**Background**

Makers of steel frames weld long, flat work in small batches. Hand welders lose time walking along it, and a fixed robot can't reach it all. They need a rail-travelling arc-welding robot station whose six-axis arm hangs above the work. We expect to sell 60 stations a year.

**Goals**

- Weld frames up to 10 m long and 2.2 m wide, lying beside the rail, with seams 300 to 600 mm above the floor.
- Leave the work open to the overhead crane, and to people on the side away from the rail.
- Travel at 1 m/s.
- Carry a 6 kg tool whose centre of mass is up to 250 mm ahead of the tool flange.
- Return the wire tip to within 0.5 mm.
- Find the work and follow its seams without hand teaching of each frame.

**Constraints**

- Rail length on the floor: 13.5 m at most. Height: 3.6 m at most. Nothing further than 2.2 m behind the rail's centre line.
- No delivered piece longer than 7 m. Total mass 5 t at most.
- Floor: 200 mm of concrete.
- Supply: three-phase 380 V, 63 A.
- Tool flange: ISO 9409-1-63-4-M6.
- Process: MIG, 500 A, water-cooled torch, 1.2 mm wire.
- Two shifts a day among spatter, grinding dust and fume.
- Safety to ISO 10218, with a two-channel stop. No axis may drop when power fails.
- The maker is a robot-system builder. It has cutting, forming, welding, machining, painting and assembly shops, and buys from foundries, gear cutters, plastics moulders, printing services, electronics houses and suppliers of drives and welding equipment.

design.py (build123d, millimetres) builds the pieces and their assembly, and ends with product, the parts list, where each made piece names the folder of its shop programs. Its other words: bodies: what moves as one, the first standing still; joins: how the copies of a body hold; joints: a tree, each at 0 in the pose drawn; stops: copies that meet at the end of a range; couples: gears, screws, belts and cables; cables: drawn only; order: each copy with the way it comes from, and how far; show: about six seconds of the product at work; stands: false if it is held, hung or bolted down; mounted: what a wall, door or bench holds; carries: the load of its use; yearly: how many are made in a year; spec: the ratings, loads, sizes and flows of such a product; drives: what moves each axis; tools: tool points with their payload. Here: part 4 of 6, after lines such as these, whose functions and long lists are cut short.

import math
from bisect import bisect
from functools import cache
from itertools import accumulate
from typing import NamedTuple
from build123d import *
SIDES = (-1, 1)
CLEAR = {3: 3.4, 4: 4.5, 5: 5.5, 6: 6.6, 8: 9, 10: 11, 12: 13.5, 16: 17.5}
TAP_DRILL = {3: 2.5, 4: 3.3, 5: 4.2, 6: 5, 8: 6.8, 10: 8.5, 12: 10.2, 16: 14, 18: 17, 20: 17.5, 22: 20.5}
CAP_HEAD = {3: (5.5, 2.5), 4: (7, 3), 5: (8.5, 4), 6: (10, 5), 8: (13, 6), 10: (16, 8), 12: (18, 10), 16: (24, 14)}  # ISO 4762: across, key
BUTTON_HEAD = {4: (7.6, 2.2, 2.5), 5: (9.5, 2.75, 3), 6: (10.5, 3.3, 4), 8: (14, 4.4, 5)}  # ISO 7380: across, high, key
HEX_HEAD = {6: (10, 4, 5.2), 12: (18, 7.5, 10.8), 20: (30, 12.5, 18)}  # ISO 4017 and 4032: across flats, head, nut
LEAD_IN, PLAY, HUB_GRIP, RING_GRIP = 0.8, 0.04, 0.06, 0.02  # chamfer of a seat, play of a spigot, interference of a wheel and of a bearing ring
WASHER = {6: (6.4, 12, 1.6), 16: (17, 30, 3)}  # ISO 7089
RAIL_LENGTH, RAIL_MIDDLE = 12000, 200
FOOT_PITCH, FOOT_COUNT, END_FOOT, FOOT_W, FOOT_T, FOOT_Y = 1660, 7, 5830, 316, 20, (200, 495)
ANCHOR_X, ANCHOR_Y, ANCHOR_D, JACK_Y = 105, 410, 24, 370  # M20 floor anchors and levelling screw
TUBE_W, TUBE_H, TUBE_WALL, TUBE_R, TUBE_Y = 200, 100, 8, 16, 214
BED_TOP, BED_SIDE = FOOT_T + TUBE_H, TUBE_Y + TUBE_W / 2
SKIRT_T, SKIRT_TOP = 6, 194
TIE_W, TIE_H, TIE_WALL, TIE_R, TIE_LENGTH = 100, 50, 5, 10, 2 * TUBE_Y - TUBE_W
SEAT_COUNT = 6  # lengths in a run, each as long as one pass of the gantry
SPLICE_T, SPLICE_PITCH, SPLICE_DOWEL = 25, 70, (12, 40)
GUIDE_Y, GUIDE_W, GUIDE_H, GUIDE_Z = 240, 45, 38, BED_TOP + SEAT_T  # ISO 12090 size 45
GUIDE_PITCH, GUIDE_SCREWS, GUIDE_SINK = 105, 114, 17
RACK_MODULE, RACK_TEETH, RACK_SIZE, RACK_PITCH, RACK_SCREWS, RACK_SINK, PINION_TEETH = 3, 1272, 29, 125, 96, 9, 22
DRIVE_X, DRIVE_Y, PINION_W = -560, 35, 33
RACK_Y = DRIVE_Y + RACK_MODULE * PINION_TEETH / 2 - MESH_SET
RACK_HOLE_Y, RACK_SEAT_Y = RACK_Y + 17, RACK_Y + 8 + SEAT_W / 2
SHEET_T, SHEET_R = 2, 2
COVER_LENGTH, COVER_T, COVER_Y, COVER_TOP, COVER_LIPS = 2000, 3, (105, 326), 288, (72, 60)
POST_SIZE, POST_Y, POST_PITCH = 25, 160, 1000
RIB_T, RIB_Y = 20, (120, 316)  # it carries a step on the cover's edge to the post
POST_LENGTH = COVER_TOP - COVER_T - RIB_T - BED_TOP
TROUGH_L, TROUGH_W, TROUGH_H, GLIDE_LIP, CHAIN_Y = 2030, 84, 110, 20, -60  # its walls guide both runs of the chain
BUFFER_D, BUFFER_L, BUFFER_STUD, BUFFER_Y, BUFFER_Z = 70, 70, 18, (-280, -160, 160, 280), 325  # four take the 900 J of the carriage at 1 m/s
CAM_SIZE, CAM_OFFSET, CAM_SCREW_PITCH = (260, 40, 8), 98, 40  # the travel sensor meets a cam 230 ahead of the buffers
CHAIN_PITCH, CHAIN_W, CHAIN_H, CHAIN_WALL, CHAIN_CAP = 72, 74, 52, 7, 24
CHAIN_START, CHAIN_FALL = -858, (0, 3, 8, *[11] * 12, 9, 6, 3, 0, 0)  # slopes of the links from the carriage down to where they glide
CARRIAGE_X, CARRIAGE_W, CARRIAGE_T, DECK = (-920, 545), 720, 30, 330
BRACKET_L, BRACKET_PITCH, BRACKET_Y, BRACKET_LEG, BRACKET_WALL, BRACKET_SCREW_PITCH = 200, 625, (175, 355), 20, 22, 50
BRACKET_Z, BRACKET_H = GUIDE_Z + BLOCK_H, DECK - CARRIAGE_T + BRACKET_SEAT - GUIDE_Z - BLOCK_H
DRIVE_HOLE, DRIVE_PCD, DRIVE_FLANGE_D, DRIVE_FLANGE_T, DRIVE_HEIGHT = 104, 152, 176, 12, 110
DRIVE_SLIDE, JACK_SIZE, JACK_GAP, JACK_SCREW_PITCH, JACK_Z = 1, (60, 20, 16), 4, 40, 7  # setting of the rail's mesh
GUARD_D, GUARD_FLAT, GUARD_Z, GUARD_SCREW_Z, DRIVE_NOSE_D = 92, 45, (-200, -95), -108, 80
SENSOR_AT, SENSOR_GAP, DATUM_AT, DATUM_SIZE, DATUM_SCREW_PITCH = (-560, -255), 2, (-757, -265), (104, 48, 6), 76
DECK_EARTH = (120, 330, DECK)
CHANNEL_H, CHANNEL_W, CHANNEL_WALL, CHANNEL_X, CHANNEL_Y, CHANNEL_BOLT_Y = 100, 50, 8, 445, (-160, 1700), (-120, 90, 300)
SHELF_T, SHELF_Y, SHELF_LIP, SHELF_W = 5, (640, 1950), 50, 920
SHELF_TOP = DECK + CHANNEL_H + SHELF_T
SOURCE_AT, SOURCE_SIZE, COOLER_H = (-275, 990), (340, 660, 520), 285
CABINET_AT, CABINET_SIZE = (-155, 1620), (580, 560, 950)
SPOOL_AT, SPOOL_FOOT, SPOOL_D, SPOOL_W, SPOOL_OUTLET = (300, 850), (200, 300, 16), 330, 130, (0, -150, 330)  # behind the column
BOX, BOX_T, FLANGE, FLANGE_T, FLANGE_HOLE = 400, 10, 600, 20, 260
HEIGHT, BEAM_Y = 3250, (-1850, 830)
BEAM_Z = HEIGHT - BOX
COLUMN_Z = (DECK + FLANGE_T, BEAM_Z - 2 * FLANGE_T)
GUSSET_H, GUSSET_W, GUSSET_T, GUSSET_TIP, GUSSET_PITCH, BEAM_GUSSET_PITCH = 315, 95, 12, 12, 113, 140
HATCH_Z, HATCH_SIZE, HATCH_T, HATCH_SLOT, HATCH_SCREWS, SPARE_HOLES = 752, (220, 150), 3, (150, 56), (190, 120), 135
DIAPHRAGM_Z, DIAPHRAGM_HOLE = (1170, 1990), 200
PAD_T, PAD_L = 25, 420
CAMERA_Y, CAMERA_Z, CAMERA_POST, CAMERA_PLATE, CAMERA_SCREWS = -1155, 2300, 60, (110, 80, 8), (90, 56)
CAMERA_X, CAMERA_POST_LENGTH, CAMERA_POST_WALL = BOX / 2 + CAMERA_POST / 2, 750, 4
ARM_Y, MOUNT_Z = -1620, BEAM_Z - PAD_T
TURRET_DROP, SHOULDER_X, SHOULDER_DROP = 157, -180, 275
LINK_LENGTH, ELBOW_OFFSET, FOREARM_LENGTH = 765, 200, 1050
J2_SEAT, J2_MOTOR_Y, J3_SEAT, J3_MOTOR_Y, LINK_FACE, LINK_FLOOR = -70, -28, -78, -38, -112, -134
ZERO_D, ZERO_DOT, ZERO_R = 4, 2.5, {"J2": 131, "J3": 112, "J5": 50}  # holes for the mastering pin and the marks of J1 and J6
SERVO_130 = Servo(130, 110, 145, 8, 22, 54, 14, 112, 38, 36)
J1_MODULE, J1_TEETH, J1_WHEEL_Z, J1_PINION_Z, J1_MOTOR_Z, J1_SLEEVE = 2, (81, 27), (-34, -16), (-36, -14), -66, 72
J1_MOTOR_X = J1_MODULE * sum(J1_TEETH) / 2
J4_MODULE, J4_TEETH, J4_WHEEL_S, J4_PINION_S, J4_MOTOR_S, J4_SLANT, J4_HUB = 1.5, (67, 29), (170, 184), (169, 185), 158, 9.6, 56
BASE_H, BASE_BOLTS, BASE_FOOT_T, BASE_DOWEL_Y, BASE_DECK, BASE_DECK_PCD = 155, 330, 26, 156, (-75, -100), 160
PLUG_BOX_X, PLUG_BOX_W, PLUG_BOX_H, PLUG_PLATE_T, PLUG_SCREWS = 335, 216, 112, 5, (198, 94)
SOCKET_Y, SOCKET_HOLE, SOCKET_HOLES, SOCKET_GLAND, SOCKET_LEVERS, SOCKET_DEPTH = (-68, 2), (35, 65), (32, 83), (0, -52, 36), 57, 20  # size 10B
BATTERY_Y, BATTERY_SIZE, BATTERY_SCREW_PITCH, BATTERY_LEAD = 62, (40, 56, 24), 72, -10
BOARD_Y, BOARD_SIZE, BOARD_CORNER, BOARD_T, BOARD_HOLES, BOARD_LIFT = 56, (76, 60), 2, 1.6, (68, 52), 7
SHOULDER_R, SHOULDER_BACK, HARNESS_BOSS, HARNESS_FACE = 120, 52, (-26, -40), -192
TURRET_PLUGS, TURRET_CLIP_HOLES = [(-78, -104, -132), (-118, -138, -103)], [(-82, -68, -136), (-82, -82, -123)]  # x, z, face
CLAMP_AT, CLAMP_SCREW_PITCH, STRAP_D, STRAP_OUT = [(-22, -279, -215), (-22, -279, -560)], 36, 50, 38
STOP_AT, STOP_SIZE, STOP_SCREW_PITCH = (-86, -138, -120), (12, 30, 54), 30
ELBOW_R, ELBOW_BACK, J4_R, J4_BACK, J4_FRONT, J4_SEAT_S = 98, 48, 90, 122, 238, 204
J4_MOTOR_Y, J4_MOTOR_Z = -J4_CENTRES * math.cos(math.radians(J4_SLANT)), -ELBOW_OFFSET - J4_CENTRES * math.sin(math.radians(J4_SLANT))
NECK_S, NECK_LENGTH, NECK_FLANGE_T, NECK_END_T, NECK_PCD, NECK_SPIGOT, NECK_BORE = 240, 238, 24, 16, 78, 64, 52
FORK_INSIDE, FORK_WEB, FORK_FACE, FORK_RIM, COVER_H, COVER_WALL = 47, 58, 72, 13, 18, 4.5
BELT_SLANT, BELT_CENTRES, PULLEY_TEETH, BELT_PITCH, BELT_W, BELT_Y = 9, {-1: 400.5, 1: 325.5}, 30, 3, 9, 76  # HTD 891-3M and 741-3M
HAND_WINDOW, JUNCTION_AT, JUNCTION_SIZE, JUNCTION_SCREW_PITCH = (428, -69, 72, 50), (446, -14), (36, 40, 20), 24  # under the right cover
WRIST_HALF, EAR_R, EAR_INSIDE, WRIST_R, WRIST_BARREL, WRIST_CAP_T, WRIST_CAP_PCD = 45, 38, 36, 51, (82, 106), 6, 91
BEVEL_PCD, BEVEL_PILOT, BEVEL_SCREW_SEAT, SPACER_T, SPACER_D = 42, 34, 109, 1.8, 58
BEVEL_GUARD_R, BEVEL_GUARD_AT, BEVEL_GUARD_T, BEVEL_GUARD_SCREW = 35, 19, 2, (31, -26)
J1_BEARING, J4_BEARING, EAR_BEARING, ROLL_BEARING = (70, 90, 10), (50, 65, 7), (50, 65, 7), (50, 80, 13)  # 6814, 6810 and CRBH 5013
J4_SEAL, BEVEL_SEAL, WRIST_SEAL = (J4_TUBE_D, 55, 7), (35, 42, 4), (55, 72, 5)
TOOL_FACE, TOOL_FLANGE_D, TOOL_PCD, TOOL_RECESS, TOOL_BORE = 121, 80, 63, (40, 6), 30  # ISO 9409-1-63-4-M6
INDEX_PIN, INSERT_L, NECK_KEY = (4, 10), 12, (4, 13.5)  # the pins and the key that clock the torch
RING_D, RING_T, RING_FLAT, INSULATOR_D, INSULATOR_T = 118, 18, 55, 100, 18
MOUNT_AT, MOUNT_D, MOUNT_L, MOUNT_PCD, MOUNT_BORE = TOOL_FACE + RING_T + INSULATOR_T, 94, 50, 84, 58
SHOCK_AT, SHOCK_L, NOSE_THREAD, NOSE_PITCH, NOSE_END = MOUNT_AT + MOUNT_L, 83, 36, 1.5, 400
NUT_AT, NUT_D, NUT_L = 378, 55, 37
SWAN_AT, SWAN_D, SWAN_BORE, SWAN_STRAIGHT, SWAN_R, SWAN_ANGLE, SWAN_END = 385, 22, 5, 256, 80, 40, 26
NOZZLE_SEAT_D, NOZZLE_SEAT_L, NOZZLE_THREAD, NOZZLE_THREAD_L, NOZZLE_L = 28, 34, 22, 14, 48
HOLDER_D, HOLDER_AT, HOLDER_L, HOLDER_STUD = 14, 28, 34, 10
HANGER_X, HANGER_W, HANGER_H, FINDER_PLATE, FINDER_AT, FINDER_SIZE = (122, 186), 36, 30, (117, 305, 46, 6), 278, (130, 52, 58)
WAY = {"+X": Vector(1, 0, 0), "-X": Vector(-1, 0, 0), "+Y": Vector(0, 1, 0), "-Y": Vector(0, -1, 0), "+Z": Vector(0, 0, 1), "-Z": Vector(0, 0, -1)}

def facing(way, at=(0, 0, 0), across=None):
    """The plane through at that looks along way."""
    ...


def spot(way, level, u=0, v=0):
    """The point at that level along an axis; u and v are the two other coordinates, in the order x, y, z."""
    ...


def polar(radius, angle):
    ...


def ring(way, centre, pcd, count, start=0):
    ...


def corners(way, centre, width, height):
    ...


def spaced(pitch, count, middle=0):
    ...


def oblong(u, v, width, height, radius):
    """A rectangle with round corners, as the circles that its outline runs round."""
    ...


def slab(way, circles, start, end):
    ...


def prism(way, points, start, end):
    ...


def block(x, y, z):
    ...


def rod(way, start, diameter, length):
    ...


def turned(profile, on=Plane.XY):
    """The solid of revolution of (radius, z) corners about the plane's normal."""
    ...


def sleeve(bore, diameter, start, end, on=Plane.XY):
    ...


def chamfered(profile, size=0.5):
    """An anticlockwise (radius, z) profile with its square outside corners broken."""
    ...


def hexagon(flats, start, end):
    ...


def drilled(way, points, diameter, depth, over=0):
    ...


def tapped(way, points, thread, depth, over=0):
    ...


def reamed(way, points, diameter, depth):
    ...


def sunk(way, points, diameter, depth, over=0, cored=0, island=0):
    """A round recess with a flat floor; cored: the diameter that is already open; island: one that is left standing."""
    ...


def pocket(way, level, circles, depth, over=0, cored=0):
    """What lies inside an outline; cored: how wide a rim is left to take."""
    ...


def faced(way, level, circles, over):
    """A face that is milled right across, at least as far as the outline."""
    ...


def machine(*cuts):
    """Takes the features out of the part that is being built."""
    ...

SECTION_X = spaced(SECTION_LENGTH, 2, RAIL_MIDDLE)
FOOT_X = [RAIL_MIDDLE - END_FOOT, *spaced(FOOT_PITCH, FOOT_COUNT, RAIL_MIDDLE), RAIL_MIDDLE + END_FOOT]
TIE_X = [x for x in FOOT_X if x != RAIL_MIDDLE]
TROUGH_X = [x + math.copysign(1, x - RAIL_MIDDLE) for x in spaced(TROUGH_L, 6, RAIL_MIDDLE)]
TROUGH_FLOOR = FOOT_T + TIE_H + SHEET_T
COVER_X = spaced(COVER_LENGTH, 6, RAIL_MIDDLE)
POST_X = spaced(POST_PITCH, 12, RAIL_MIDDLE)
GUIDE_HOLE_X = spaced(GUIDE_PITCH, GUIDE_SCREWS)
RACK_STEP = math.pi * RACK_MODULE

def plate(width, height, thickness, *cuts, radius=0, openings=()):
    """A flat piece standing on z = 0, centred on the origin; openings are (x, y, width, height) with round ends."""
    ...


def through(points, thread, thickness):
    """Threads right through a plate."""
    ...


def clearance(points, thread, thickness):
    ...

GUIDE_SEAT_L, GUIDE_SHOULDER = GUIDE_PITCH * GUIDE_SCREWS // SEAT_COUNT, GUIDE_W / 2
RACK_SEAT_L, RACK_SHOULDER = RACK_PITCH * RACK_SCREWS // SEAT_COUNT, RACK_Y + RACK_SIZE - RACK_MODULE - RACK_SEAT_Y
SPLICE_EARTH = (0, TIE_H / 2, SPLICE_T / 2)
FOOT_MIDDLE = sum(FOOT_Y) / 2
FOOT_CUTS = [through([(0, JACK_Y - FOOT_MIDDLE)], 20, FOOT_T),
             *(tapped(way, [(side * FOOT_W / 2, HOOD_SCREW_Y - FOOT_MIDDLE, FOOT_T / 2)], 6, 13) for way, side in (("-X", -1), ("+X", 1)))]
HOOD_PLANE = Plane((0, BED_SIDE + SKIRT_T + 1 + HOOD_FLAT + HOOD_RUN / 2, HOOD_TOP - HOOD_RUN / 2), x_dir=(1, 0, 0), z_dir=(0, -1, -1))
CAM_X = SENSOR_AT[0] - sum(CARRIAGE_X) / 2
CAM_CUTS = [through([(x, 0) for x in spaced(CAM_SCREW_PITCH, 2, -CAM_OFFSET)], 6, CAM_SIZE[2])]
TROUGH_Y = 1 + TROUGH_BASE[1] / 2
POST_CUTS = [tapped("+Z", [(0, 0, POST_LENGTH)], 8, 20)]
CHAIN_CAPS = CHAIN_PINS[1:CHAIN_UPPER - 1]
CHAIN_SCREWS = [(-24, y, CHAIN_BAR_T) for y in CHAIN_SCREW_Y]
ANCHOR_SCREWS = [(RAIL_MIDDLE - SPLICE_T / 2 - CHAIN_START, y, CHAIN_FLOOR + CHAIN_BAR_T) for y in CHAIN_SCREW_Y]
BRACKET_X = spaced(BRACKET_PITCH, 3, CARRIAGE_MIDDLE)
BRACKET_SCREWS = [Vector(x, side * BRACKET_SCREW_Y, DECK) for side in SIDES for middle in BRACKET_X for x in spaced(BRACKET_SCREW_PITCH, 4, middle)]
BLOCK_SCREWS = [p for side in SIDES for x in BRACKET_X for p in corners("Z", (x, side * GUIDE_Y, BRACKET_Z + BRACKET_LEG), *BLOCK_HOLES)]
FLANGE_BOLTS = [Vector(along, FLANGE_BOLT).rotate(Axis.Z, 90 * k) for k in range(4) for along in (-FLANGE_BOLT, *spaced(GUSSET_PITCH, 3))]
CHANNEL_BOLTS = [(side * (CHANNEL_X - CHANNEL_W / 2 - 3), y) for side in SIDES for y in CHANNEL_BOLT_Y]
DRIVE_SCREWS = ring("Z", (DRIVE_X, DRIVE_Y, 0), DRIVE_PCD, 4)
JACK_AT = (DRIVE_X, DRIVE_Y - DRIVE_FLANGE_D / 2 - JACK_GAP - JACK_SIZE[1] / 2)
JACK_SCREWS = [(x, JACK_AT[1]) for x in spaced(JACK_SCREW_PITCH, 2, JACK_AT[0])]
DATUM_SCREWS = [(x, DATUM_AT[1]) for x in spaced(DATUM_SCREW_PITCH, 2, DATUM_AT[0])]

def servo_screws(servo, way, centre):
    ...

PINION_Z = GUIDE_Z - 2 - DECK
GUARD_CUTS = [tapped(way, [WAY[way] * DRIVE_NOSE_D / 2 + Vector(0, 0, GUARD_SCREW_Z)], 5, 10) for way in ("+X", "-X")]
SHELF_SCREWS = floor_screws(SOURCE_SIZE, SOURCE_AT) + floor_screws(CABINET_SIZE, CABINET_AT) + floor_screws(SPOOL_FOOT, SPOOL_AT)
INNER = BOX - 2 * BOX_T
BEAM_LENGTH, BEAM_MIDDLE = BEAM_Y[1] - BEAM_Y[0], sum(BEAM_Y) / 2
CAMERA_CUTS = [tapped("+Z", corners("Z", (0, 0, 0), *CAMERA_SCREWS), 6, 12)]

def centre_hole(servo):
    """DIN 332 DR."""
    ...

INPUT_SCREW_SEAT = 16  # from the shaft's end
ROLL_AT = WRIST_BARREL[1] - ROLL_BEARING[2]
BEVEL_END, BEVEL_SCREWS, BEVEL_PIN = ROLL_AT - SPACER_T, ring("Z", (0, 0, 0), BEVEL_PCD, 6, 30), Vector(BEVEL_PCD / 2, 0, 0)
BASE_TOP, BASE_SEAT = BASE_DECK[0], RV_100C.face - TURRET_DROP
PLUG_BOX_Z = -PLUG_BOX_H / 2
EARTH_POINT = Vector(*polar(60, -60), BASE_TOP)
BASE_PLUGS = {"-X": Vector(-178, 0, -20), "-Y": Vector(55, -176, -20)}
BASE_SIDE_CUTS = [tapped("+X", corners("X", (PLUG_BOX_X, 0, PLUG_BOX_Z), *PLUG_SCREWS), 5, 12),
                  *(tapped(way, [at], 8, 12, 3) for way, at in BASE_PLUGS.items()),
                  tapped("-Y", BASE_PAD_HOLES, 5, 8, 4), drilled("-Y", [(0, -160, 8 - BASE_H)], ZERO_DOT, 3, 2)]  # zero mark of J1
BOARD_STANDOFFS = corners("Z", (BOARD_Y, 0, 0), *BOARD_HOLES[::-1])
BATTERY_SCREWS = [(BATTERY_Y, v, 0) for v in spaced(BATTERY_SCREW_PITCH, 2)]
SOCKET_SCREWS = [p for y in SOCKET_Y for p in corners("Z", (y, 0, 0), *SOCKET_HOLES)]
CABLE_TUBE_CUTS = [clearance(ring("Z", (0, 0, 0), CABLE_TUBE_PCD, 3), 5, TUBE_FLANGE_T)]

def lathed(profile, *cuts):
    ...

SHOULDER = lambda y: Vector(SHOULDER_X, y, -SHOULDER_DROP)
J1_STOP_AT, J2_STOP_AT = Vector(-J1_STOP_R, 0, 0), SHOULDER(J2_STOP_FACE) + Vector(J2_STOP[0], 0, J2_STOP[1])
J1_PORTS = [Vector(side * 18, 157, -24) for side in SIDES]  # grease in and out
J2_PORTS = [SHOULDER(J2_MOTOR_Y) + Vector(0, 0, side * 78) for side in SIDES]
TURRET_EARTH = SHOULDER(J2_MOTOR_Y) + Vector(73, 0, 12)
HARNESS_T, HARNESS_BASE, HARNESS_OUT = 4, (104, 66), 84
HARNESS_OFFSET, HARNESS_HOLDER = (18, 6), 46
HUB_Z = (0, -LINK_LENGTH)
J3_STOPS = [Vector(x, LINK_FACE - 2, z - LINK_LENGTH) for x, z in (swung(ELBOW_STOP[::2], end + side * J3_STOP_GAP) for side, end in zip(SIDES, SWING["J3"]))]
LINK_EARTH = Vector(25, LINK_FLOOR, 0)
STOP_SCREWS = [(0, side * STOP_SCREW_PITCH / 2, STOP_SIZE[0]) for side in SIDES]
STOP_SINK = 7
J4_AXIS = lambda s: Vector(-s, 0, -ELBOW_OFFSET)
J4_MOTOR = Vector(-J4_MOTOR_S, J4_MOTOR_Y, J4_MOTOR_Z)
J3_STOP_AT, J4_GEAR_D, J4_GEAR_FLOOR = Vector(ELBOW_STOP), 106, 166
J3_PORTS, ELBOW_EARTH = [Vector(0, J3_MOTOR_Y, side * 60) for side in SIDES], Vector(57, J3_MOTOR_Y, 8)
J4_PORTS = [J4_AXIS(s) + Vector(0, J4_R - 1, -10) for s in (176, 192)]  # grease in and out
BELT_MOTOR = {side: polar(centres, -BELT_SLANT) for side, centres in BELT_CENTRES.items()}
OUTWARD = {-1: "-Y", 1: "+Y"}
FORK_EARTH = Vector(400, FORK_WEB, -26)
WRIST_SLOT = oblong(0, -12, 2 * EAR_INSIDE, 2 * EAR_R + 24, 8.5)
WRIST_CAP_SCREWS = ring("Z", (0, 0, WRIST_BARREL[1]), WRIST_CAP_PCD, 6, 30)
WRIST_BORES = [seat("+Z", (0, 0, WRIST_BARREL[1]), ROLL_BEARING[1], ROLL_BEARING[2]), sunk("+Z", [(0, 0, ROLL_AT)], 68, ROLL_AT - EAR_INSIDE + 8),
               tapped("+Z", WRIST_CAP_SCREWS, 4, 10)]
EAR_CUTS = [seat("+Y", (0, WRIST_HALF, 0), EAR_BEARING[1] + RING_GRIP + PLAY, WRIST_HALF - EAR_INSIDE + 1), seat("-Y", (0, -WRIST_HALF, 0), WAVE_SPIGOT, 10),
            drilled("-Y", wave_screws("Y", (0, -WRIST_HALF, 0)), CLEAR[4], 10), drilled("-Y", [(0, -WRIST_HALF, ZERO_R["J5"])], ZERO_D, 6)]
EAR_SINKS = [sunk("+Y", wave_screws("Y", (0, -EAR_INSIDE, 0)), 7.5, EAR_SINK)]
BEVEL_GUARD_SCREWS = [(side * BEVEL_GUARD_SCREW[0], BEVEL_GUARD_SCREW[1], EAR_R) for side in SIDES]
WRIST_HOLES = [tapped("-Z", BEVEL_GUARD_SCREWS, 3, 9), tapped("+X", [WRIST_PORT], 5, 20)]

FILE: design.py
@cache
def make_wrist():
    with BuildPart() as part:
        with BuildSketch(Plane.XZ):
            Circle(EAR_R)
            Rectangle(2 * EAR_R, WRIST_BARREL[0], align=(Align.CENTER, Align.MIN))
        extrude(amount=WRIST_HALF, both=True)
        add(rod("+Z", (0, 0, WRIST_BARREL[0]), 2 * WRIST_R, WRIST_BARREL[1] - WRIST_BARREL[0]))
        add(slab("X", WRIST_SLOT, -WRIST_R, WRIST_R), mode=Mode.SUBTRACT)
        machine(*WRIST_BORES, *EAR_CUTS, *EAR_SINKS, *WRIST_HOLES)
    return part.part


@cache
def make_bevel_guard():
    """Two cups at right angles, bedded in sealant and sealed on the hollow gear, keep grease in, and fingers, dust and the torch cable out."""
    def cups(r, at, *lugs):
        return [rod("+Z", (0, 0, at), 2 * r, EAR_R), *(slab("Z", [(0, 0, r), lug], at, EAR_R) for lug in lugs), rod("+Y", (0, at, 0), 2 * r, EAR_R),
                block((-r, r), (at, EAR_R + 2), (0, EAR_R + 2))]

    with BuildPart() as part:
        add(cups(BEVEL_GUARD_R, BEVEL_GUARD_AT, *((x, y, 4.5) for x, y, _ in BEVEL_GUARD_SCREWS)))
        add(slab("X", oblong(0, -12, 2 * EAR_INSIDE - 0.6, 2 * EAR_R + 24, 8.7), -EAR_R, EAR_R), mode=Mode.INTERSECT)
        add(cups(BEVEL_GUARD_R - BEVEL_GUARD_T, BEVEL_GUARD_AT + BEVEL_GUARD_T), mode=Mode.SUBTRACT)
        add(rod("+Z", (0, 0, BEVEL_GUARD_AT), BEVEL_SEAL[1] + 3, BEVEL_SEAL[2] + 1))
        add([rod("+Z", (0, 0, 0), BEVEL_SEAL[0] + 1, EAR_R), rod("+Z", (0, 0, BEVEL_GUARD_AT + 1), *BEVEL_SEAL[1:])], mode=Mode.SUBTRACT)
        machine(drilled("+Z", BEVEL_GUARD_SCREWS, CLEAR[3], EAR_R))
    return part.part


WRIST_CAP = chamfered([(WRIST_SEAL[1] / 2, 0), (WRIST_R, 0), (WRIST_R, WRIST_CAP_T), (WRIST_SEAL[1] / 2, WRIST_CAP_T)])
WRIST_CAP_CUTS = [clearance(WRIST_CAP_SCREWS, 4, WRIST_CAP_T), drilled("+X", [(WRIST_R, 0, WRIST_CAP_T / 2)], ZERO_DOT, 1)]  # with the zero mark of J6
SHAFT_START, SHAFT_SEAT, TOOL_PILOT = BEVEL_END - 5, ROLL_BEARING[0] / 2 + RING_GRIP / 2, TOOL_RECESS[0] / 2

TOOL_SHAFT = chamfered([(TOOL_BORE / 2, SHAFT_START), (BEVEL_PILOT / 2 - PLAY / 4, SHAFT_START), (BEVEL_PILOT / 2 - PLAY / 4, ROLL_AT),
                        (SHAFT_SEAT, ROLL_AT), (SHAFT_SEAT, WRIST_BARREL[1]), (WRIST_SEAL[0] / 2, WRIST_BARREL[1]),
                        (WRIST_SEAL[0] / 2, TOOL_FACE - 8), (TOOL_FLANGE_D / 2, TOOL_FACE - 8), (TOOL_FLANGE_D / 2, TOOL_FACE), (TOOL_PILOT, TOOL_FACE),
                        (TOOL_PILOT, TOOL_FACE - TOOL_RECESS[1]), (TOOL_BORE / 2, TOOL_FACE - TOOL_RECESS[1])])
TOOL_SCREWS = ring("Z", (0, 0, 0), TOOL_PCD, 4, 45)
TOOL_SHAFT_SINKS = sunk("+Z", ring("Z", (0, 0, TOOL_FACE), BEVEL_PCD, 6, 30), 7.6, TOOL_FACE - BEVEL_SCREW_SEAT)
TOOL_SHAFT_CUTS = [tapped("+Z", [p + Vector(0, 0, TOOL_FACE) for p in TOOL_SCREWS], 6, 10), reamed("+Z", [(TOOL_PCD / 2, 0, TOOL_FACE)], 6, 9),
                   drilled("+Z", ring("Z", (0, 0, BEVEL_SCREW_SEAT), BEVEL_PCD, 6, 30), CLEAR[4], BEVEL_SCREW_SEAT - ROLL_AT + 1),
                   reamed("-Z", [BEVEL_PIN + Vector(0, 0, ROLL_AT)], INDEX_PIN[0], 6), drilled("+X", [(TOOL_FLANGE_D / 2, 0, TOOL_FACE - 4)], ZERO_DOT, 1)]
SENSOR_RING = chamfered([(TOOL_BORE / 2, -4), (TOOL_PILOT - PLAY / 2, -4), (TOOL_PILOT - PLAY / 2, 0), (RING_D / 2, 0), (RING_D / 2, RING_T),
                         (TOOL_PILOT, RING_T), (TOOL_PILOT, RING_T - 4), (TOOL_BORE / 2, RING_T - 4)])
HANGER_SCREWS = [(-RING_FLAT, side * 10, RING_T / 2) for side in SIDES]
SENSOR_RING_CUTS = [clearance(TOOL_SCREWS, 6, RING_T), reamed("+Z", [(TOOL_PCD / 2, 0, RING_T)], 6, RING_T + 2),
                    faced("-X", -RING_FLAT, oblong(0, RING_T / 2, 50, RING_T + 4, 1), 4), tapped("-X", HANGER_SCREWS, 5, 13)]
INSULATOR = chamfered([(TOOL_BORE / 2, -3), (TOOL_PILOT - PLAY / 2, -3), (TOOL_PILOT - PLAY / 2, 0), (INSULATOR_D / 2, 0), (INSULATOR_D / 2, INSULATOR_T + 2),
                       (MOUNT_D / 2, INSULATOR_T + 2), (MOUNT_D / 2, INSULATOR_T), (TOOL_BORE / 2, INSULATOR_T)])
MOUNT_SCREWS, MOUNT_PIN, SHOCK_PIN = ring("Z", (0, 0, 0), MOUNT_PCD, 4), Vector(polar(MOUNT_PCD / 2, 22.5)), Vector(polar(33, 45))
INSULATOR_SINK = 10.5  # the tool screws take 5 N m, which is 50 MPa under their washers
INSULATOR_CUTS = [sunk("+Z", [p + Vector(0, 0, INSULATOR_T) for p in TOOL_SCREWS], 13, INSULATOR_SINK), clearance(TOOL_SCREWS, 6, INSULATOR_T),
                  through(MOUNT_SCREWS, 8, INSULATOR_T), reamed("+Z", [MOUNT_PIN + Vector(0, 0, INSULATOR_T)], INDEX_PIN[0], 6)]
INSULATOR_HOLES = [reamed("-Z", [(TOOL_PCD / 2, 0, 0)], 6, 8)]
MOUNT_R, MOUNT_FLANGE_T = 36.5, 10
TORCH_MOUNT = chamfered([(MOUNT_BORE / 2, 0), (MOUNT_D / 2 - PLAY / 2, 0), (MOUNT_D / 2 - PLAY / 2, MOUNT_FLANGE_T), (MOUNT_R, MOUNT_FLANGE_T),
                         (MOUNT_R, MOUNT_L), (MOUNT_BORE / 2, MOUNT_L)])
MOUNT_WAYS = ("+X", "+Y", "-X", "-Y")
TORCH_MOUNT_CUTS = [clearance(MOUNT_SCREWS, 5, MOUNT_FLANGE_T), reamed("+Z", [MOUNT_PIN + Vector(0, 0, MOUNT_FLANGE_T)], INDEX_PIN[0], MOUNT_FLANGE_T + 2),
                    reamed("+Z", [SHOCK_PIN + Vector(0, 0, MOUNT_L)], INDEX_PIN[0], 6),
                    *(cut for way in MOUNT_WAYS
                      for cut in (pocket(way, (WAY[way] * MOUNT_R).dot(spot(way, 1)), oblong(0, 24, 30, 24, 4.5), 14),
                                  drilled(way, [WAY[way] * MOUNT_R + Vector(0, 0, 43)], CLEAR[4], 9)))]
SHOCK_CUTS = [tapped(way, [WAY[way] * MOUNT_BORE / 2 + Vector(0, 0, 43 - MOUNT_L)], 4, 10) for way in MOUNT_WAYS]
NUT_LIP, NUT_RELIEF = 6, 3
NUT_THREAD_L = NUT_L - NUT_LIP - NUT_RELIEF
COLLAR_L, NUT_BORE = NUT_AT + NUT_L - NUT_LIP - NOSE_END, NOZZLE_SEAT_D + 1
NUT_OUTSIDE = chamfered([(NOSE_THREAD / 2, 0), (NUT_D / 2, 0), (NUT_D / 2, NUT_L), (NUT_BORE / 2, NUT_L), (NUT_BORE / 2, NUT_L - NUT_LIP),
                         (NOSE_THREAD / 2, NUT_L - NUT_LIP)], 0.5)[1:-1]
NUT = [*NUT_OUTSIDE, (NOSE_THREAD / 2 + 0.2, NUT_L - NUT_LIP), (NOSE_THREAD / 2 + 0.2, NUT_THREAD_L), (NOSE_THREAD / 2, NUT_THREAD_L), (NOSE_THREAD / 2, 0.5)]
NUT_CUTS = [sunk("+Z", ring("Z", (0, 0, NUT_L), NUT_D + 5, 8), 10, 24)]
HOLDER = chamfered([(SWAN_BORE / 2, 0), (HOLDER_D / 2, 0), (HOLDER_D / 2, HOLDER_L - 4), (5, HOLDER_L), (SWAN_BORE / 2, HOLDER_L)], 0.4)
HOLDER_CUTS = [tapped("-Z", [(0, 0, 0)], 10, HOLDER_STUD + 2), tapped("+Z", [(0, 0, HOLDER_L)], 6, 9),
               *(drilled(way, [WAY[way] * HOLDER_D / 2 + Vector(0, 0, 23)], 2.5, HOLDER_D) for way in ("+X", "+Y"))]
NOZZLE_BORE = TAP_DRILL[NOZZLE_THREAD]
NOZZLE = chamfered([(NOZZLE_BORE / 2, 0), (13, 0), (13, 28), (9.5, NOZZLE_L), (7.5, NOZZLE_L), (NOZZLE_BORE / 2, 28)], 0.4)
NOZZLE_CUTS = [tapped("-Z", [(0, 0, 0)], NOZZLE_THREAD, NOZZLE_THREAD_L + 3)]
SWAN_TIP = Pos(SWAN_R, 0, SWAN_AT + SWAN_STRAIGHT) * Rot(0, SWAN_ANGLE, 0) * Pos(-SWAN_R, 0, SWAN_END)


@cache
def make_wrist_cap():
    return lathed(WRIST_CAP, *WRIST_CAP_CUTS)


@cache
def make_tool_shaft():
    return lathed(TOOL_SHAFT, TOOL_SHAFT_SINKS, *TOOL_SHAFT_CUTS)


@cache
def make_sensor_ring():
    return lathed(SENSOR_RING, *SENSOR_RING_CUTS)


@cache
def make_insulator():
    return lathed(INSULATOR, *INSULATOR_CUTS, *INSULATOR_HOLES)


@cache
def make_insert():
    return lathed([(2.5, -INSERT_L), (4, -INSERT_L), (4, 0), (2.5, 0)])


@cache
def make_torch_mount():
    return lathed(TORCH_MOUNT, *TORCH_MOUNT_CUTS)


@cache
def make_shock_sensor():
    """Sprung collision mount with its switch; the threaded nose takes the swan neck."""
    nose, spigot = NOSE_END - SHOCK_AT, MOUNT_BORE / 2 - PLAY / 2
    with BuildPart() as part:
        add(turned(chamfered([(15, -14), (spigot, -14), (spigot, 0), (41, 0), (45, 14), (45, 30), (41, 34), (40, SHOCK_L), (24, SHOCK_L),
                              (24, NUT_AT - SHOCK_AT - 2), (NOSE_THREAD / 2, NUT_AT - SHOCK_AT - 2), (NOSE_THREAD / 2, nose),
                              (SWAN_D / 2 + 0.05, nose), (SWAN_D / 2 + 0.05, SWAN_AT - SHOCK_AT - 1), (5, SWAN_AT - SHOCK_AT - 1), (5, 20), (15, 20)])))
        add(block((0, NECK_KEY[1] + 0.2), spaced(NECK_KEY[0], 2), (SWAN_AT - SHOCK_AT, nose)), mode=Mode.SUBTRACT)
        machine(sunk("+Z", ring("Z", (0, 0, SHOCK_L - 18), 88, 10), 11, 28), reamed("-Z", [SHOCK_PIN], INDEX_PIN[0], 6), *SHOCK_CUTS)
    return part.part


@cache
def make_boot():
    end = NUT_AT - SHOCK_AT - SHOCK_L - 2
    with BuildPart() as part:
        add(turned([(24, 0), (39, 0), (39, 14), (36, 20), (33, 30), (31, end - 2), (29, end), (24, end), (24, end - 8), (28, end - 10), (30, 28), (34, 12),
                    (34, 4), (24, 4)]))
    return part.part


@cache
def make_neck_nut():
    return lathed(NUT, *NUT_CUTS)


@cache
def make_swan_neck():
    """The jacket, with the collar that the nut clamps and the key that sets the bend's direction; core, insulation, water ways and liner lie inside it."""
    with BuildPart() as part:
        with BuildLine(Plane.XZ):
            Line((0, 0), (0, SWAN_STRAIGHT))
            JernArc((0, SWAN_STRAIGHT), (0, 1), SWAN_R, -SWAN_ANGLE)
            PolarLine((SWAN_R - polar(SWAN_R, SWAN_ANGLE)[0], SWAN_STRAIGHT + polar(SWAN_R, SWAN_ANGLE)[1]), SWAN_END, 90 - SWAN_ANGLE)
        with BuildSketch():
            Circle(SWAN_D / 2)
            Circle(SWAN_BORE / 2, mode=Mode.SUBTRACT)
        sweep()
        collar = NOSE_END - SWAN_AT
        add(turned([(5, collar), (17, collar), (17, collar + COLLAR_L), (NOZZLE_SEAT_D / 2, collar + COLLAR_L),
                    (NOZZLE_SEAT_D / 2, collar + COLLAR_L + NUT_LIP), (5, collar + COLLAR_L + NUT_LIP)]))
        add(block((SWAN_D / 2 - 1, NECK_KEY[1]), spaced(NECK_KEY[0] - PLAY / 4, 2), (2, collar)))
    return part.part


@cache
def make_nozzle_seat():
    end = NOZZLE_SEAT_L + NOZZLE_THREAD_L
    return lathed(chamfered([(9, 0), (NOZZLE_SEAT_D / 2, 0), (NOZZLE_SEAT_D / 2, NOZZLE_SEAT_L), (NOZZLE_THREAD / 2, NOZZLE_SEAT_L), (NOZZLE_THREAD / 2, end),
                             (9, end)], 0.4))


@cache
def make_neck_insulation():
    return lathed([(HOLDER_D / 2, 0), (9, 0), (9, NOZZLE_SEAT_L + NOZZLE_THREAD_L), (HOLDER_D / 2 + 0.3, NOZZLE_SEAT_L + NOZZLE_THREAD_L),
                   (HOLDER_D / 2 + 0.3, HOLDER_AT), (HOLDER_D / 2, HOLDER_AT)])


@cache
def make_neck_core():
    """The end of the live copper core, with the stud for the tip holder."""
    return lathed([(SWAN_BORE / 2, 0), (HOLDER_D / 2, 0), (HOLDER_D / 2, HOLDER_AT), (5, HOLDER_AT), (5, HOLDER_AT + HOLDER_STUD),
                   (SWAN_BORE / 2, HOLDER_AT + HOLDER_STUD)])


@cache
def make_tip_holder():
    return lathed(HOLDER, *HOLDER_CUTS)


@cache
def make_nozzle():
    return lathed(NOZZLE, *NOZZLE_CUTS)


@cache
def make_contact_tip():
    return lathed([(0.7, -7), (3, -7), (3, 0), (4, 0), (4, 12), (2.5, 19), (0.7, 19)])


HANGER_L, HANGER_TOP = HANGER_X[1] - HANGER_X[0], TOOL_FACE + RING_T / 2 - HANGER_X[0]
HANGER_RING_SCREWS = [(HANGER_TOP - HANGER_L / 2, side * 10, 0) for side in SIDES]
HANGER_PLATE_SCREWS = [(x, 0, 0) for x in (0, 22)]
HANGER_CUTS = [sunk("-Z", HANGER_RING_SCREWS, 10, 20), drilled("-Z", HANGER_RING_SCREWS, CLEAR[5], HANGER_H + 1), tapped("-Z", HANGER_PLATE_SCREWS, 6, 14)]
FINDER_SCREWS = corners("Z", (0, 0, 0), 40, 28)
FINDER_CUTS = [tapped("+Z", FINDER_SCREWS, 4, 9)]
FINDER_PLATE_MIDDLE = sum(FINDER_PLATE[:2]) / 2


@cache
def make_finder_hanger():
    return plate(HANGER_L, HANGER_W, HANGER_H, *HANGER_CUTS)


@cache
def make_finder_plate():
    holes = [(sum(HANGER_X) / 2 + x - FINDER_PLATE_MIDDLE, 0, 14, CLEAR[6])
             for x, *_ in HANGER_PLATE_SCREWS] + [(FINDER_AT + p.X - FINDER_PLATE_MIDDLE, p.Y, CLEAR[4], CLEAR[4]) for p in FINDER_SCREWS]
    return plate(FINDER_PLATE[1] - FINDER_PLATE[0], *FINDER_PLATE[2:], radius=5, openings=holes)


@cache
def make_seam_finder():
    """Laser line sensor; it hangs from z = 0, and its slanted window looks along +x toward the wire."""
    x, y, high = FINDER_SIZE[0] / 2, FINDER_SIZE[1] / 2, FINDER_SIZE[2]
    with BuildPart() as part:
        add(prism("Y", [(-x, -high), (x - 18, -high), (x + 4, -high + 22), (x, 0), (-x, 0)], -y, y))
        chamfer(edges(), 2)
        add([rod("-X", (-x, side * 12, -24), 15, 34) for side in SIDES])
        machine(*(sunk(OUTWARD[side], corners("Y", (-8, side * y, -high / 2), 56, 24), 5, 2) for side in SIDES), *FINDER_CUTS)
    return part.part


# ---------------------------------------------------------------- fasteners


@cache
def make_screw(standard, thread, length):
    r = thread / 2
    tip = min(0.6, 0.12 * thread)
    shank = [(0, -length), (r - tip, -length), (r, tip - length), (r, 0)]
    with BuildPart() as part:
        if standard == "ISO4762":
            across, flats = CAP_HEAD[thread]
            add(turned([*shank, (across / 2, 0), (across / 2, 0.9 * thread), (0.44 * across, thread), (0, thread)]))
            add(hexagon(flats, 0.45 * thread, thread), mode=Mode.SUBTRACT)
        elif standard == "ISO7380":
            across, high, flats = BUTTON_HEAD[thread]
            add(turned([*shank, (across / 2, 0), (across / 2, 0.15 * high), (0.42 * across, 0.55 * high), (0.6 * flats, high), (0, high)]))
            add(hexagon(flats, 0.4 * high, high), mode=Mode.SUBTRACT)
        elif standard == "ISO4017":
            add([turned([*shank, (0, 0)]), hexagon(HEX_HEAD[thread][0], 0, HEX_HEAD[thread][1])])
        else:
            add(turned([*shank, (0, 0)]))
            add(hexagon(r, -r, 0), mode=Mode.SUBTRACT)
    return part.part


@cache
def make_nut(thread):
    with BuildPart() as part:
        add(hexagon(HEX_HEAD[thread][0], 0, HEX_HEAD[thread][2]))
        Hole(thread / 2)
    return part.part


@cache
def make_washer(thread):
    with BuildPart() as part:
        add(sleeve(*WASHER[thread][:2], 0, WASHER[thread][2]))
    return part.part


@cache
def make_dowel(diameter, length):
    return lathed(chamfered([(0, 0), (diameter / 2, 0), (diameter / 2, length), (0, length)], 0.6))


# ---------------------------------------------------------------- where everything stands

on = lambda way, at=(0, 0, 0), across=None: facing(way, at, across).location
HALF_TURN = {1: Rot(0, 0, 0), -1: Rot(0, 0, 180)}
RAIL_ENDS = spaced(RAIL_LENGTH, 2, RAIL_MIDDLE)
DRIVE = Pos(DRIVE_X, DRIVE_Y, DECK)
PINION_TURN = Rot(0, 0, 90 + 360 / PINION_TEETH * ((DRIVE_X - RAIL_MIDDLE) / RACK_STEP % 1))
CHAIN = Pos(CHAIN_START, CHAIN_Y, DECK)
SOURCE, CABINET, SPOOL = (Pos(*at, SHELF_TOP) for at in (SOURCE_AT, CABINET_AT, SPOOL_AT))
COLUMN_MIDDLE, CAMERA = sum(COLUMN_Z) / 2, Pos(CAMERA_X, CAMERA_Y, CAMERA_Z)
BASE = Pos(0, ARM_Y, MOUNT_Z)
TURRET = BASE * Pos(0, 0, -TURRET_DROP)
LINK = TURRET * Pos(SHOULDER(0))
ELBOW = LINK * Pos(0, 0, -LINK_LENGTH)
NECK = ELBOW * on("-X", J4_AXIS(NECK_S))
FORK = ELBOW * Pos(J4_AXIS(FOREARM_LENGTH))
WRIST = FORK * on("-X", across=(0, 0, 1))
PLUG_PLATE = BASE * on("+X", (PLUG_BOX_X, 0, PLUG_BOX_Z))
HARNESS = TURRET * on("-Y", (HARNESS_BOSS[0] + HARNESS_OFFSET[0], HARNESS_FACE, HARNESS_BOSS[1] + HARNESS_OFFSET[1]))
J2_REDUCER, J3_REDUCER, J4_REDUCER = LINK * on("-Y", (0, J2_SEAT, 0)), ELBOW * on("-Y", (0, J3_SEAT, 0)), ELBOW * on("-X", J4_AXIS(J4_SEAT_S))
J4_MESH = (0, J4_MOTOR_Y, J4_MOTOR_Z + ELBOW_OFFSET)
J4_GEAR = lambda point, s: ELBOW * on("-X", (-s, point.Y, point.Z), J4_MESH)
WAVES = [FORK * on(OUTWARD[side], (0, side * WRIST_HALF, 0)) for side in SIDES]
BELT_MOTORS = [FORK * on(OUTWARD[side], (x, side * FORK_WEB, z)) for side, (x, z) in BELT_MOTOR.items()]
BIG_MOTORS = [DRIVE * on("-Z", (0, 0, DRIVE_HEIGHT)), TURRET * Pos(J1_MOTOR_X, 0, J1_MOTOR_Z), LINK * on("-Y", (0, J2_MOTOR_Y, 0))]
J3_MOTOR, J4_MOTOR_PLACE = ELBOW * on("-Y", (0, J3_MOTOR_Y, 0)), ELBOW * on("-X", J4_MOTOR, (0, 0, -1))
HOLDERS = [HARNESS * on("-X", (HARNESS_BASE[0] / 2 + HARNESS_T, 0, 2 * HARNESS_T + HARNESS_HOLDER)), *(LINK * on("-Y", at, (0, 0, 1)) for at in CLAMP_AT)]
STOP, BOARD = LINK * on("-X", STOP_AT), PLUG_PLATE * on("-Z", (BOARD_Y, 0, -BOARD_LIFT), (0, 1, 0))
BATTERY, JUNCTION = PLUG_PLATE * Pos(BATTERY_Y, 0, PLUG_PLATE_T), FORK * on("+Y", (JUNCTION_AT[0], FORK_WEB, JUNCTION_AT[1]))
STOP_PINS = [TURRET * Pos(J1_STOP_AT), TURRET * on("-Y", J2_STOP_AT), *(LINK * on("+Y", p) for p in J3_STOPS), ELBOW * on("-Y", J3_STOP_AT)]
LOAD_RINGS = [LINK * on("-Y", (0, LINK_FLOOR, z)) for z in HUB_Z]
SPLICES, JACK = [Pos(RAIL_MIDDLE, 0, FOOT_T + TIE_H / 2) * HALF_TURN[side] * on("+X") for side in SIDES], Pos(*JACK_AT, DECK)
EARTHS = [BASE * Pos(EARTH_POINT) * Rot(0, 0, 30), TURRET * on("+Y", TURRET_EARTH, (0, 0, 1)), ELBOW * on("+Y", ELBOW_EARTH, (0, 0, 1)),
          FORK * on("+Y", FORK_EARTH), Pos(DECK_EARTH), LINK * on("-Y", LINK_EARTH, (0, 0, -1)),
          *(Pos((bar * Pos(SPLICE_EARTH)).position) * Rot(0, 0, 90) for bar in SPLICES)]
J1_PINION_PLACE, J4_PINION_PLACE = TURRET * Pos(J1_MOTOR_X, 0, J1_PINION_Z[0]), J4_GEAR(J4_MOTOR, J4_PINION_S[0])
HANGER = WRIST * on("+X", (-RING_FLAT - HANGER_H, 0, sum(HANGER_X) / 2), (0, 0, 1))
FINDER = HANGER * Pos(FINDER_AT - sum(HANGER_X) / 2, 0, -FINDER_PLATE[3])
along_torch, along_tip = (lambda z: WRIST * Pos(0, 0, z)), (lambda z: WRIST * SWAN_TIP * Pos(0, 0, z))
over_rail = lambda x, side: Pos(x, 0, 0) * HALF_TURN[side] * on("-Z", (0, sum(COVER_Y) / 2, COVER_TOP))
upright_gusset = lambda x, y, z, up: Plane((x, y + up * GUSSET_T / 2, z), x_dir=(1, 0, 0), z_dir=(0, -up, 0)).location

PLACES = {
    "Foot": [Pos(x, 0, 0) * HALF_TURN[side] * Pos(0, FOOT_MIDDLE, 0) for side in SIDES for x in FOOT_X],
    "Levelling nut": [Pos(x, side * JACK_Y, FOOT_T) for side in SIDES for x in FOOT_X],
    "Hood": [Pos(x, 0, 0) * HALF_TURN[side] * HOOD_PLANE.location for side in SIDES for x in FOOT_X],
    "Bed tube": [on("+X", (x, side * TUBE_Y, FOOT_T + TUBE_H / 2)) for side in SIDES for x in SECTION_X],
    "Skirt": [Pos(x, 0, 0) * HALF_TURN[side] * on("+Y", (0, BED_SIDE, (FOOT_T + SKIRT_TOP) / 2)) for side in SIDES for x in SECTION_X],
    "Guide seat": [Pos(x, side * GUIDE_Y, BED_TOP) * HALF_TURN[side] for side in SIDES for x in spaced(GUIDE_SEAT_L, SEAT_COUNT, RAIL_MIDDLE)],
    "Rack seat": [Pos(x, RACK_SEAT_Y, BED_TOP) for x in spaced(RACK_SEAT_L, SEAT_COUNT, RAIL_MIDDLE)],
    "Tie": [on("+Y", (x, 0, FOOT_T + TIE_H / 2)) for x in TIE_X],
    "Splice bar": SPLICES,
    "Splice dowel": [on("+X", (RAIL_MIDDLE - SPLICE_DOWEL[1] / 2, y, FOOT_T + TIE_H / 2)) for y in spaced(SPLICE_PITCH, 2)],
    "Splice nut": [on("-X", (RAIL_MIDDLE - SPLICE_T, y, FOOT_T + TIE_H / 2)) for y in spaced(SPLICE_PITCH, 3)],
    "Cover post": [Pos(x, side * POST_Y, BED_TOP) for side in SIDES for x in POST_X],
    "Cover rib": [Pos(x, 0, 0) * HALF_TURN[side] * Pos(0, sum(RIB_Y) / 2, BED_TOP + POST_LENGTH) for side in SIDES for x in POST_X],
    "Rail cover": [over_rail(x, -1) for x in COVER_X[1:-1]] + [over_rail(x, 1) for x in COVER_X],
    "End cover": [over_rail(x, -1) for x in COVER_X[::5]],
    "Limit cam": [Pos(x + CAM_X, SENSOR_AT[1], COVER_TOP) * HALF_TURN[side] * Pos(CAM_OFFSET, 0, 0) for side, x in zip(SIDES, COVER_X[::5])],
    "Trough": [Pos(x, CHAIN_Y, FOOT_T + TIE_H) * HALF_TURN[side] * Pos(0, TROUGH_Y, 0) for side in SIDES for x in TROUGH_X],
    "Glide plate": [on("-Z", (x, CHAIN_Y, TROUGH_FLOOR + CHAIN_H)) for x in TROUGH_X[3:5]],
    "End plate": [Pos(x, 0, 0) * HALF_TURN[side] * on("+X") for side, x in zip(SIDES, RAIL_ENDS)],
    "Buffer": [on(way, (x, y, BUFFER_Z)) for way, x in zip(("+X", "-X"), RAIL_ENDS) for y in BUFFER_Y],
    "Guide": [Pos(RAIL_MIDDLE, side * GUIDE_Y, GUIDE_Z) for side in SIDES],
    "Guide block": [Pos(x, side * GUIDE_Y, GUIDE_Z) for side in SIDES for x in BRACKET_X],
    "Rack": [Pos(RAIL_MIDDLE, RACK_Y, GUIDE_Z)],
    "Block bracket": [Pos(x, 0, 0) * HALF_TURN[-side] * Pos(0, -BRACKET_Y[1], BRACKET_Z) for side in SIDES for x in BRACKET_X],
    "Chain cap": [CHAIN * on(OUTWARD[side], (x, side * CHAIN_W / 2, z)) for side in SIDES for x, z in CHAIN_CAPS],
    "Column flange": [on("-Z", (0, 0, COLUMN_Z[0])), Pos(0, 0, COLUMN_Z[1])],
    "Column face": [HALF_TURN[-side] * on("-Y", (0, -INNER / 2, COLUMN_MIDDLE)) for side in SIDES],
    "Column side": [HALF_TURN[side] * on("+X", (INNER / 2, 0, COLUMN_MIDDLE)) for side in SIDES],
    "Diaphragm": [*(Pos(0, 0, z) for z in DIAPHRAGM_Z), on("+Y", (0, ARM_Y + PAD_L / 2, BEAM_Z + BOX / 2))],
    "Gusset": [*(Rot(0, 0, 90 * k) * upright_gusset(BOX / 2, y, z, up) for z, up in zip(COLUMN_Z, (1, -1)) for k in range(4) for y in spaced(GUSSET_PITCH, 4)),
               *(HALF_TURN[side] * upright_gusset(BOX / 2, y, BEAM_Z, 1) for side in (1, -1) for y in spaced(BEAM_GUSSET_PITCH, 4))],
    "Flange washer": [on(way, p + Vector(0, 0, z)) for way, z in zip(("+Z", "-Z"), COLUMN_Z) for p in FLANGE_BOLTS],
    "Hatch": [HALF_TURN[-side] * on("-Y", (0, -BOX / 2, HATCH_Z)) for side in SIDES],
    "Beam side": [Pos(0, BEAM_MIDDLE, 0) * HALF_TURN[side] * on("+X", (INNER / 2, 0, BEAM_Z + BOX / 2)) for side in SIDES],
    "Beam cap": [on("-Y", (0, y, BEAM_Z + BOX / 2)) for y in (BEAM_Y[0] + BOX_T, BEAM_Y[1])],
    "Base dowel": [BASE * Pos(0, side * BASE_DOWEL_Y, -14) for side in SIDES],
    "Earth lug": EARTHS,
    "Stop core": STOP_PINS,
    "Stop buffer": STOP_PINS,
    "Index pin": [WRIST * Pos(p) * Pos(0, 0, z - INDEX_PIN[1] / 2) for p, z in ((BEVEL_PIN, ROLL_AT), (MOUNT_PIN, MOUNT_AT), (SHOCK_PIN, SHOCK_AT))],
    "Insert": [along_torch(MOUNT_AT) * Pos(p) for p in MOUNT_SCREWS],
    "Socket": [PLUG_PLATE * Pos(y, 0, PLUG_PLATE_T) for y in SOCKET_Y],
    "Standoff": [PLUG_PLATE * on("-Z", p + Vector(0, 0, PLUG_PLATE_T)) for p in BOARD_STANDOFFS],
    "Holder nut": [HOLDERS[0] * on("-Z", (side * CLAMP_SCREW_PITCH / 2, 0, -HARNESS_T)) for side in SIDES],
    "Washer": [*(STOP * Pos(p) * Pos(0, 0, -STOP_SINK) for p in STOP_SCREWS), *(along_torch(MOUNT_AT - INSULATOR_SINK) * Pos(p) for p in TOOL_SCREWS)],
    "Pulley": [FORK * on(OUTWARD[side], (x, side * BELT_Y, z)) for side in SIDES for x, z in ((0, 0), BELT_MOTOR[side])],
}


def screws(standard, thread, length, frames, way, points, lift=0):
    """Screws whose heads look along way and bear lift above the points, in each of the frames."""
    frames = frames if isinstance(frames, list) else [frames]
    return standard, thread, length, [frame * on(way, Vector(p) + WAY[way] * lift) for frame in frames for p in points]

def motor_screws(servo, length, frames):
    return screws(CAP, servo.screw, length, frames, "-Z", servo_screws(servo, "Z", (0, 0, 0)), servo.flange_t)


def set_screws(shaft, hole, length, frames):
    """Their tips bear on the shaft."""
    return screws(GRUB, hole.size, length, frames, hole.way, [(-shaft / 2, 0, hole.points[0][2])], length - PLAY / 4)


def input_screw(servo, frame):
    return screws(CAP, servo.screw, 30, frame, "+Z", centre_hole(servo).points, INPUT_SCREW_SEAT)


def each(*rows):
    return *rows[0][:3], [place for row in rows for place in row[3]]


CAP, BUTTON, HEX, GRUB, WORLD = "ISO4762", "ISO7380", "ISO4017", "ISO4026", Location()
# Screws get medium thread locker, plugs get thread sealant, and the faces of motors and reducers get flange sealant.
# Those of the reducers are of grade 12.9, the others 8.8. Blanking screws shut the blind holes for a user's fittings.
SCREWS = {
    "Splice bolt": screws(HEX, 12, 65, WORLD, "+X", [(RAIL_MIDDLE, y, FOOT_T + TIE_H / 2) for y in spaced(SPLICE_PITCH, 3)], SPLICE_T),
    "Levelling screw": screws(HEX, 20, 50, PLACES["Foot"], "+Z", [(0, JACK_Y - FOOT_MIDDLE, 50)]),
    "Hood screw": each(*(screws(BUTTON, 6, 12, PLACES["Foot"], cut.way, cut.points, SHEET_T) for cut in FOOT_CUTS[1:])),
    "Guide screw": screws(CAP, 12, 40, PLACES["Guide"], "+Z", [(x, 0, GUIDE_H - GUIDE_SINK) for x in GUIDE_HOLE_X]),
    "Rack screw": screws(CAP, 8, 35, PLACES["Rack"], "+Z", [(x, RACK_HOLE_Y - RACK_Y, RACK_SIZE - RACK_SINK) for x in spaced(RACK_PITCH, RACK_SCREWS)]),
    "Cover screw": screws(BUTTON, 8, 40, PLACES["Cover post"], "+Z", POST_CUTS[0].points, RIB_T + COVER_T),
    "Cam screw": screws(CAP, 6, 10, PLACES["Limit cam"], "-Z", [(x, y, 0) for x, y, _ in CAM_CUTS[0].points], COVER_T),
    "Block screw": screws(CAP, 12, 35, WORLD, "+Z", BLOCK_SCREWS),
    "Bracket screw": screws(CAP, 8, 35, WORLD, "+Z", BRACKET_SCREWS, -10),
    "Drive screw": screws(CAP, 12, 30, WORLD, "+Z", DRIVE_SCREWS, DECK + DRIVE_FLANGE_T),
    "Jack block screw": screws(CAP, 8, 30, WORLD, "+Z", JACK_SCREWS, DECK + JACK_SIZE[2]),
    "Jack screw": screws(GRUB, 8, 30, JACK, "-Y", [(0, JACK_SIZE[1] / 2 + JACK_GAP, JACK_Z)], 30),
    "Pinion screw": screws(CAP, 10, 20, DRIVE, "-Z", [(0, 0, PINION_Z)], 4),
    "Pinion guard screw": each(*(screws(BUTTON, 5, 12, DRIVE, cut.way, cut.points, GUARD_FLAT - DRIVE_NOSE_D / 2) for cut in GUARD_CUTS)),
    "Datum screw": screws(BUTTON, 6, 16, WORLD, "+Z", DATUM_SCREWS, DECK + DATUM_SIZE[2]),
    "Chain screw": screws(CAP, 6, 16, CHAIN, "+Z", CHAIN_SCREWS + ANCHOR_SCREWS),
    "Shelf bolt": screws(CAP, 12, 30, WORLD, "+Z", CHANNEL_BOLTS, DECK + CHANNEL_WALL),
    "Equipment screw": screws(CAP, 8, 16, Pos(0, 0, SHELF_TOP), "-Z", SHELF_SCREWS, SHELF_T),
    "Column bolt": screws(CAP, 16, 45, WORLD, "+Z", FLANGE_BOLTS, COLUMN_Z[0] + WASHER[16][2]),
    "Beam bolt": screws(CAP, 16, 40, Pos(0, 0, COLUMN_Z[1]), "-Z", FLANGE_BOLTS, WASHER[16][2]),
    "Hatch screw": screws(BUTTON, 6, 12, PLACES["Hatch"], "+Z", corners("Z", (0, 0, HATCH_T), *HATCH_SCREWS)),
    "Camera screw": screws(CAP, 6, 16, CAMERA, "+Z", CAMERA_CUTS[0].points, CAMERA_PLATE[2]),
    "Arm bolt": screws(CAP, 16, 50, BASE, "-Z", corners("Z", (0, 0, -BASE_FOOT_T), BASE_BOLTS, BASE_BOLTS)),
    "Base screw": screws(CAP, 12, 35, BASE, "+Z", ring("Z", (0, 0, BASE_TOP), BASE_DECK_PCD, 9)),
    "Tube screw": screws(CAP, 5, 16, BASE * Pos(0, 0, BASE_TOP), "+Z", CABLE_TUBE_CUTS[0].points),
    "Plug plate screw": screws(BUTTON, 5, 12, BASE, "+X", BASE_SIDE_CUTS[0].points, PLUG_PLATE_T),
    "Socket screw": screws(CAP, 4, 8, PLUG_PLATE, "+Z", SOCKET_SCREWS + BATTERY_SCREWS, PLUG_PLATE_T + 4),
    "Board screw": screws(CAP, 3, 6, PLUG_PLATE, "-Z", BOARD_STANDOFFS, BOARD_LIFT + BOARD_T),
    "Grease plug": each(screws(GRUB, 8, 8, TURRET, "+Y", J1_PORTS + J2_PORTS), screws(GRUB, 8, 8, ELBOW, "+Y", J3_PORTS + J4_PORTS)),
    "Blanking screw": each(*(screws(CAP, 8, 8, BASE, way, [at], 2) for way, at in BASE_PLUGS.items()),
                           screws(CAP, 8, 8, TURRET, "-Y", [(x, face, z) for x, z, face in TURRET_PLUGS])),
    "Large motor screw": motor_screws(SERVO_130, 25, BIG_MOTORS),
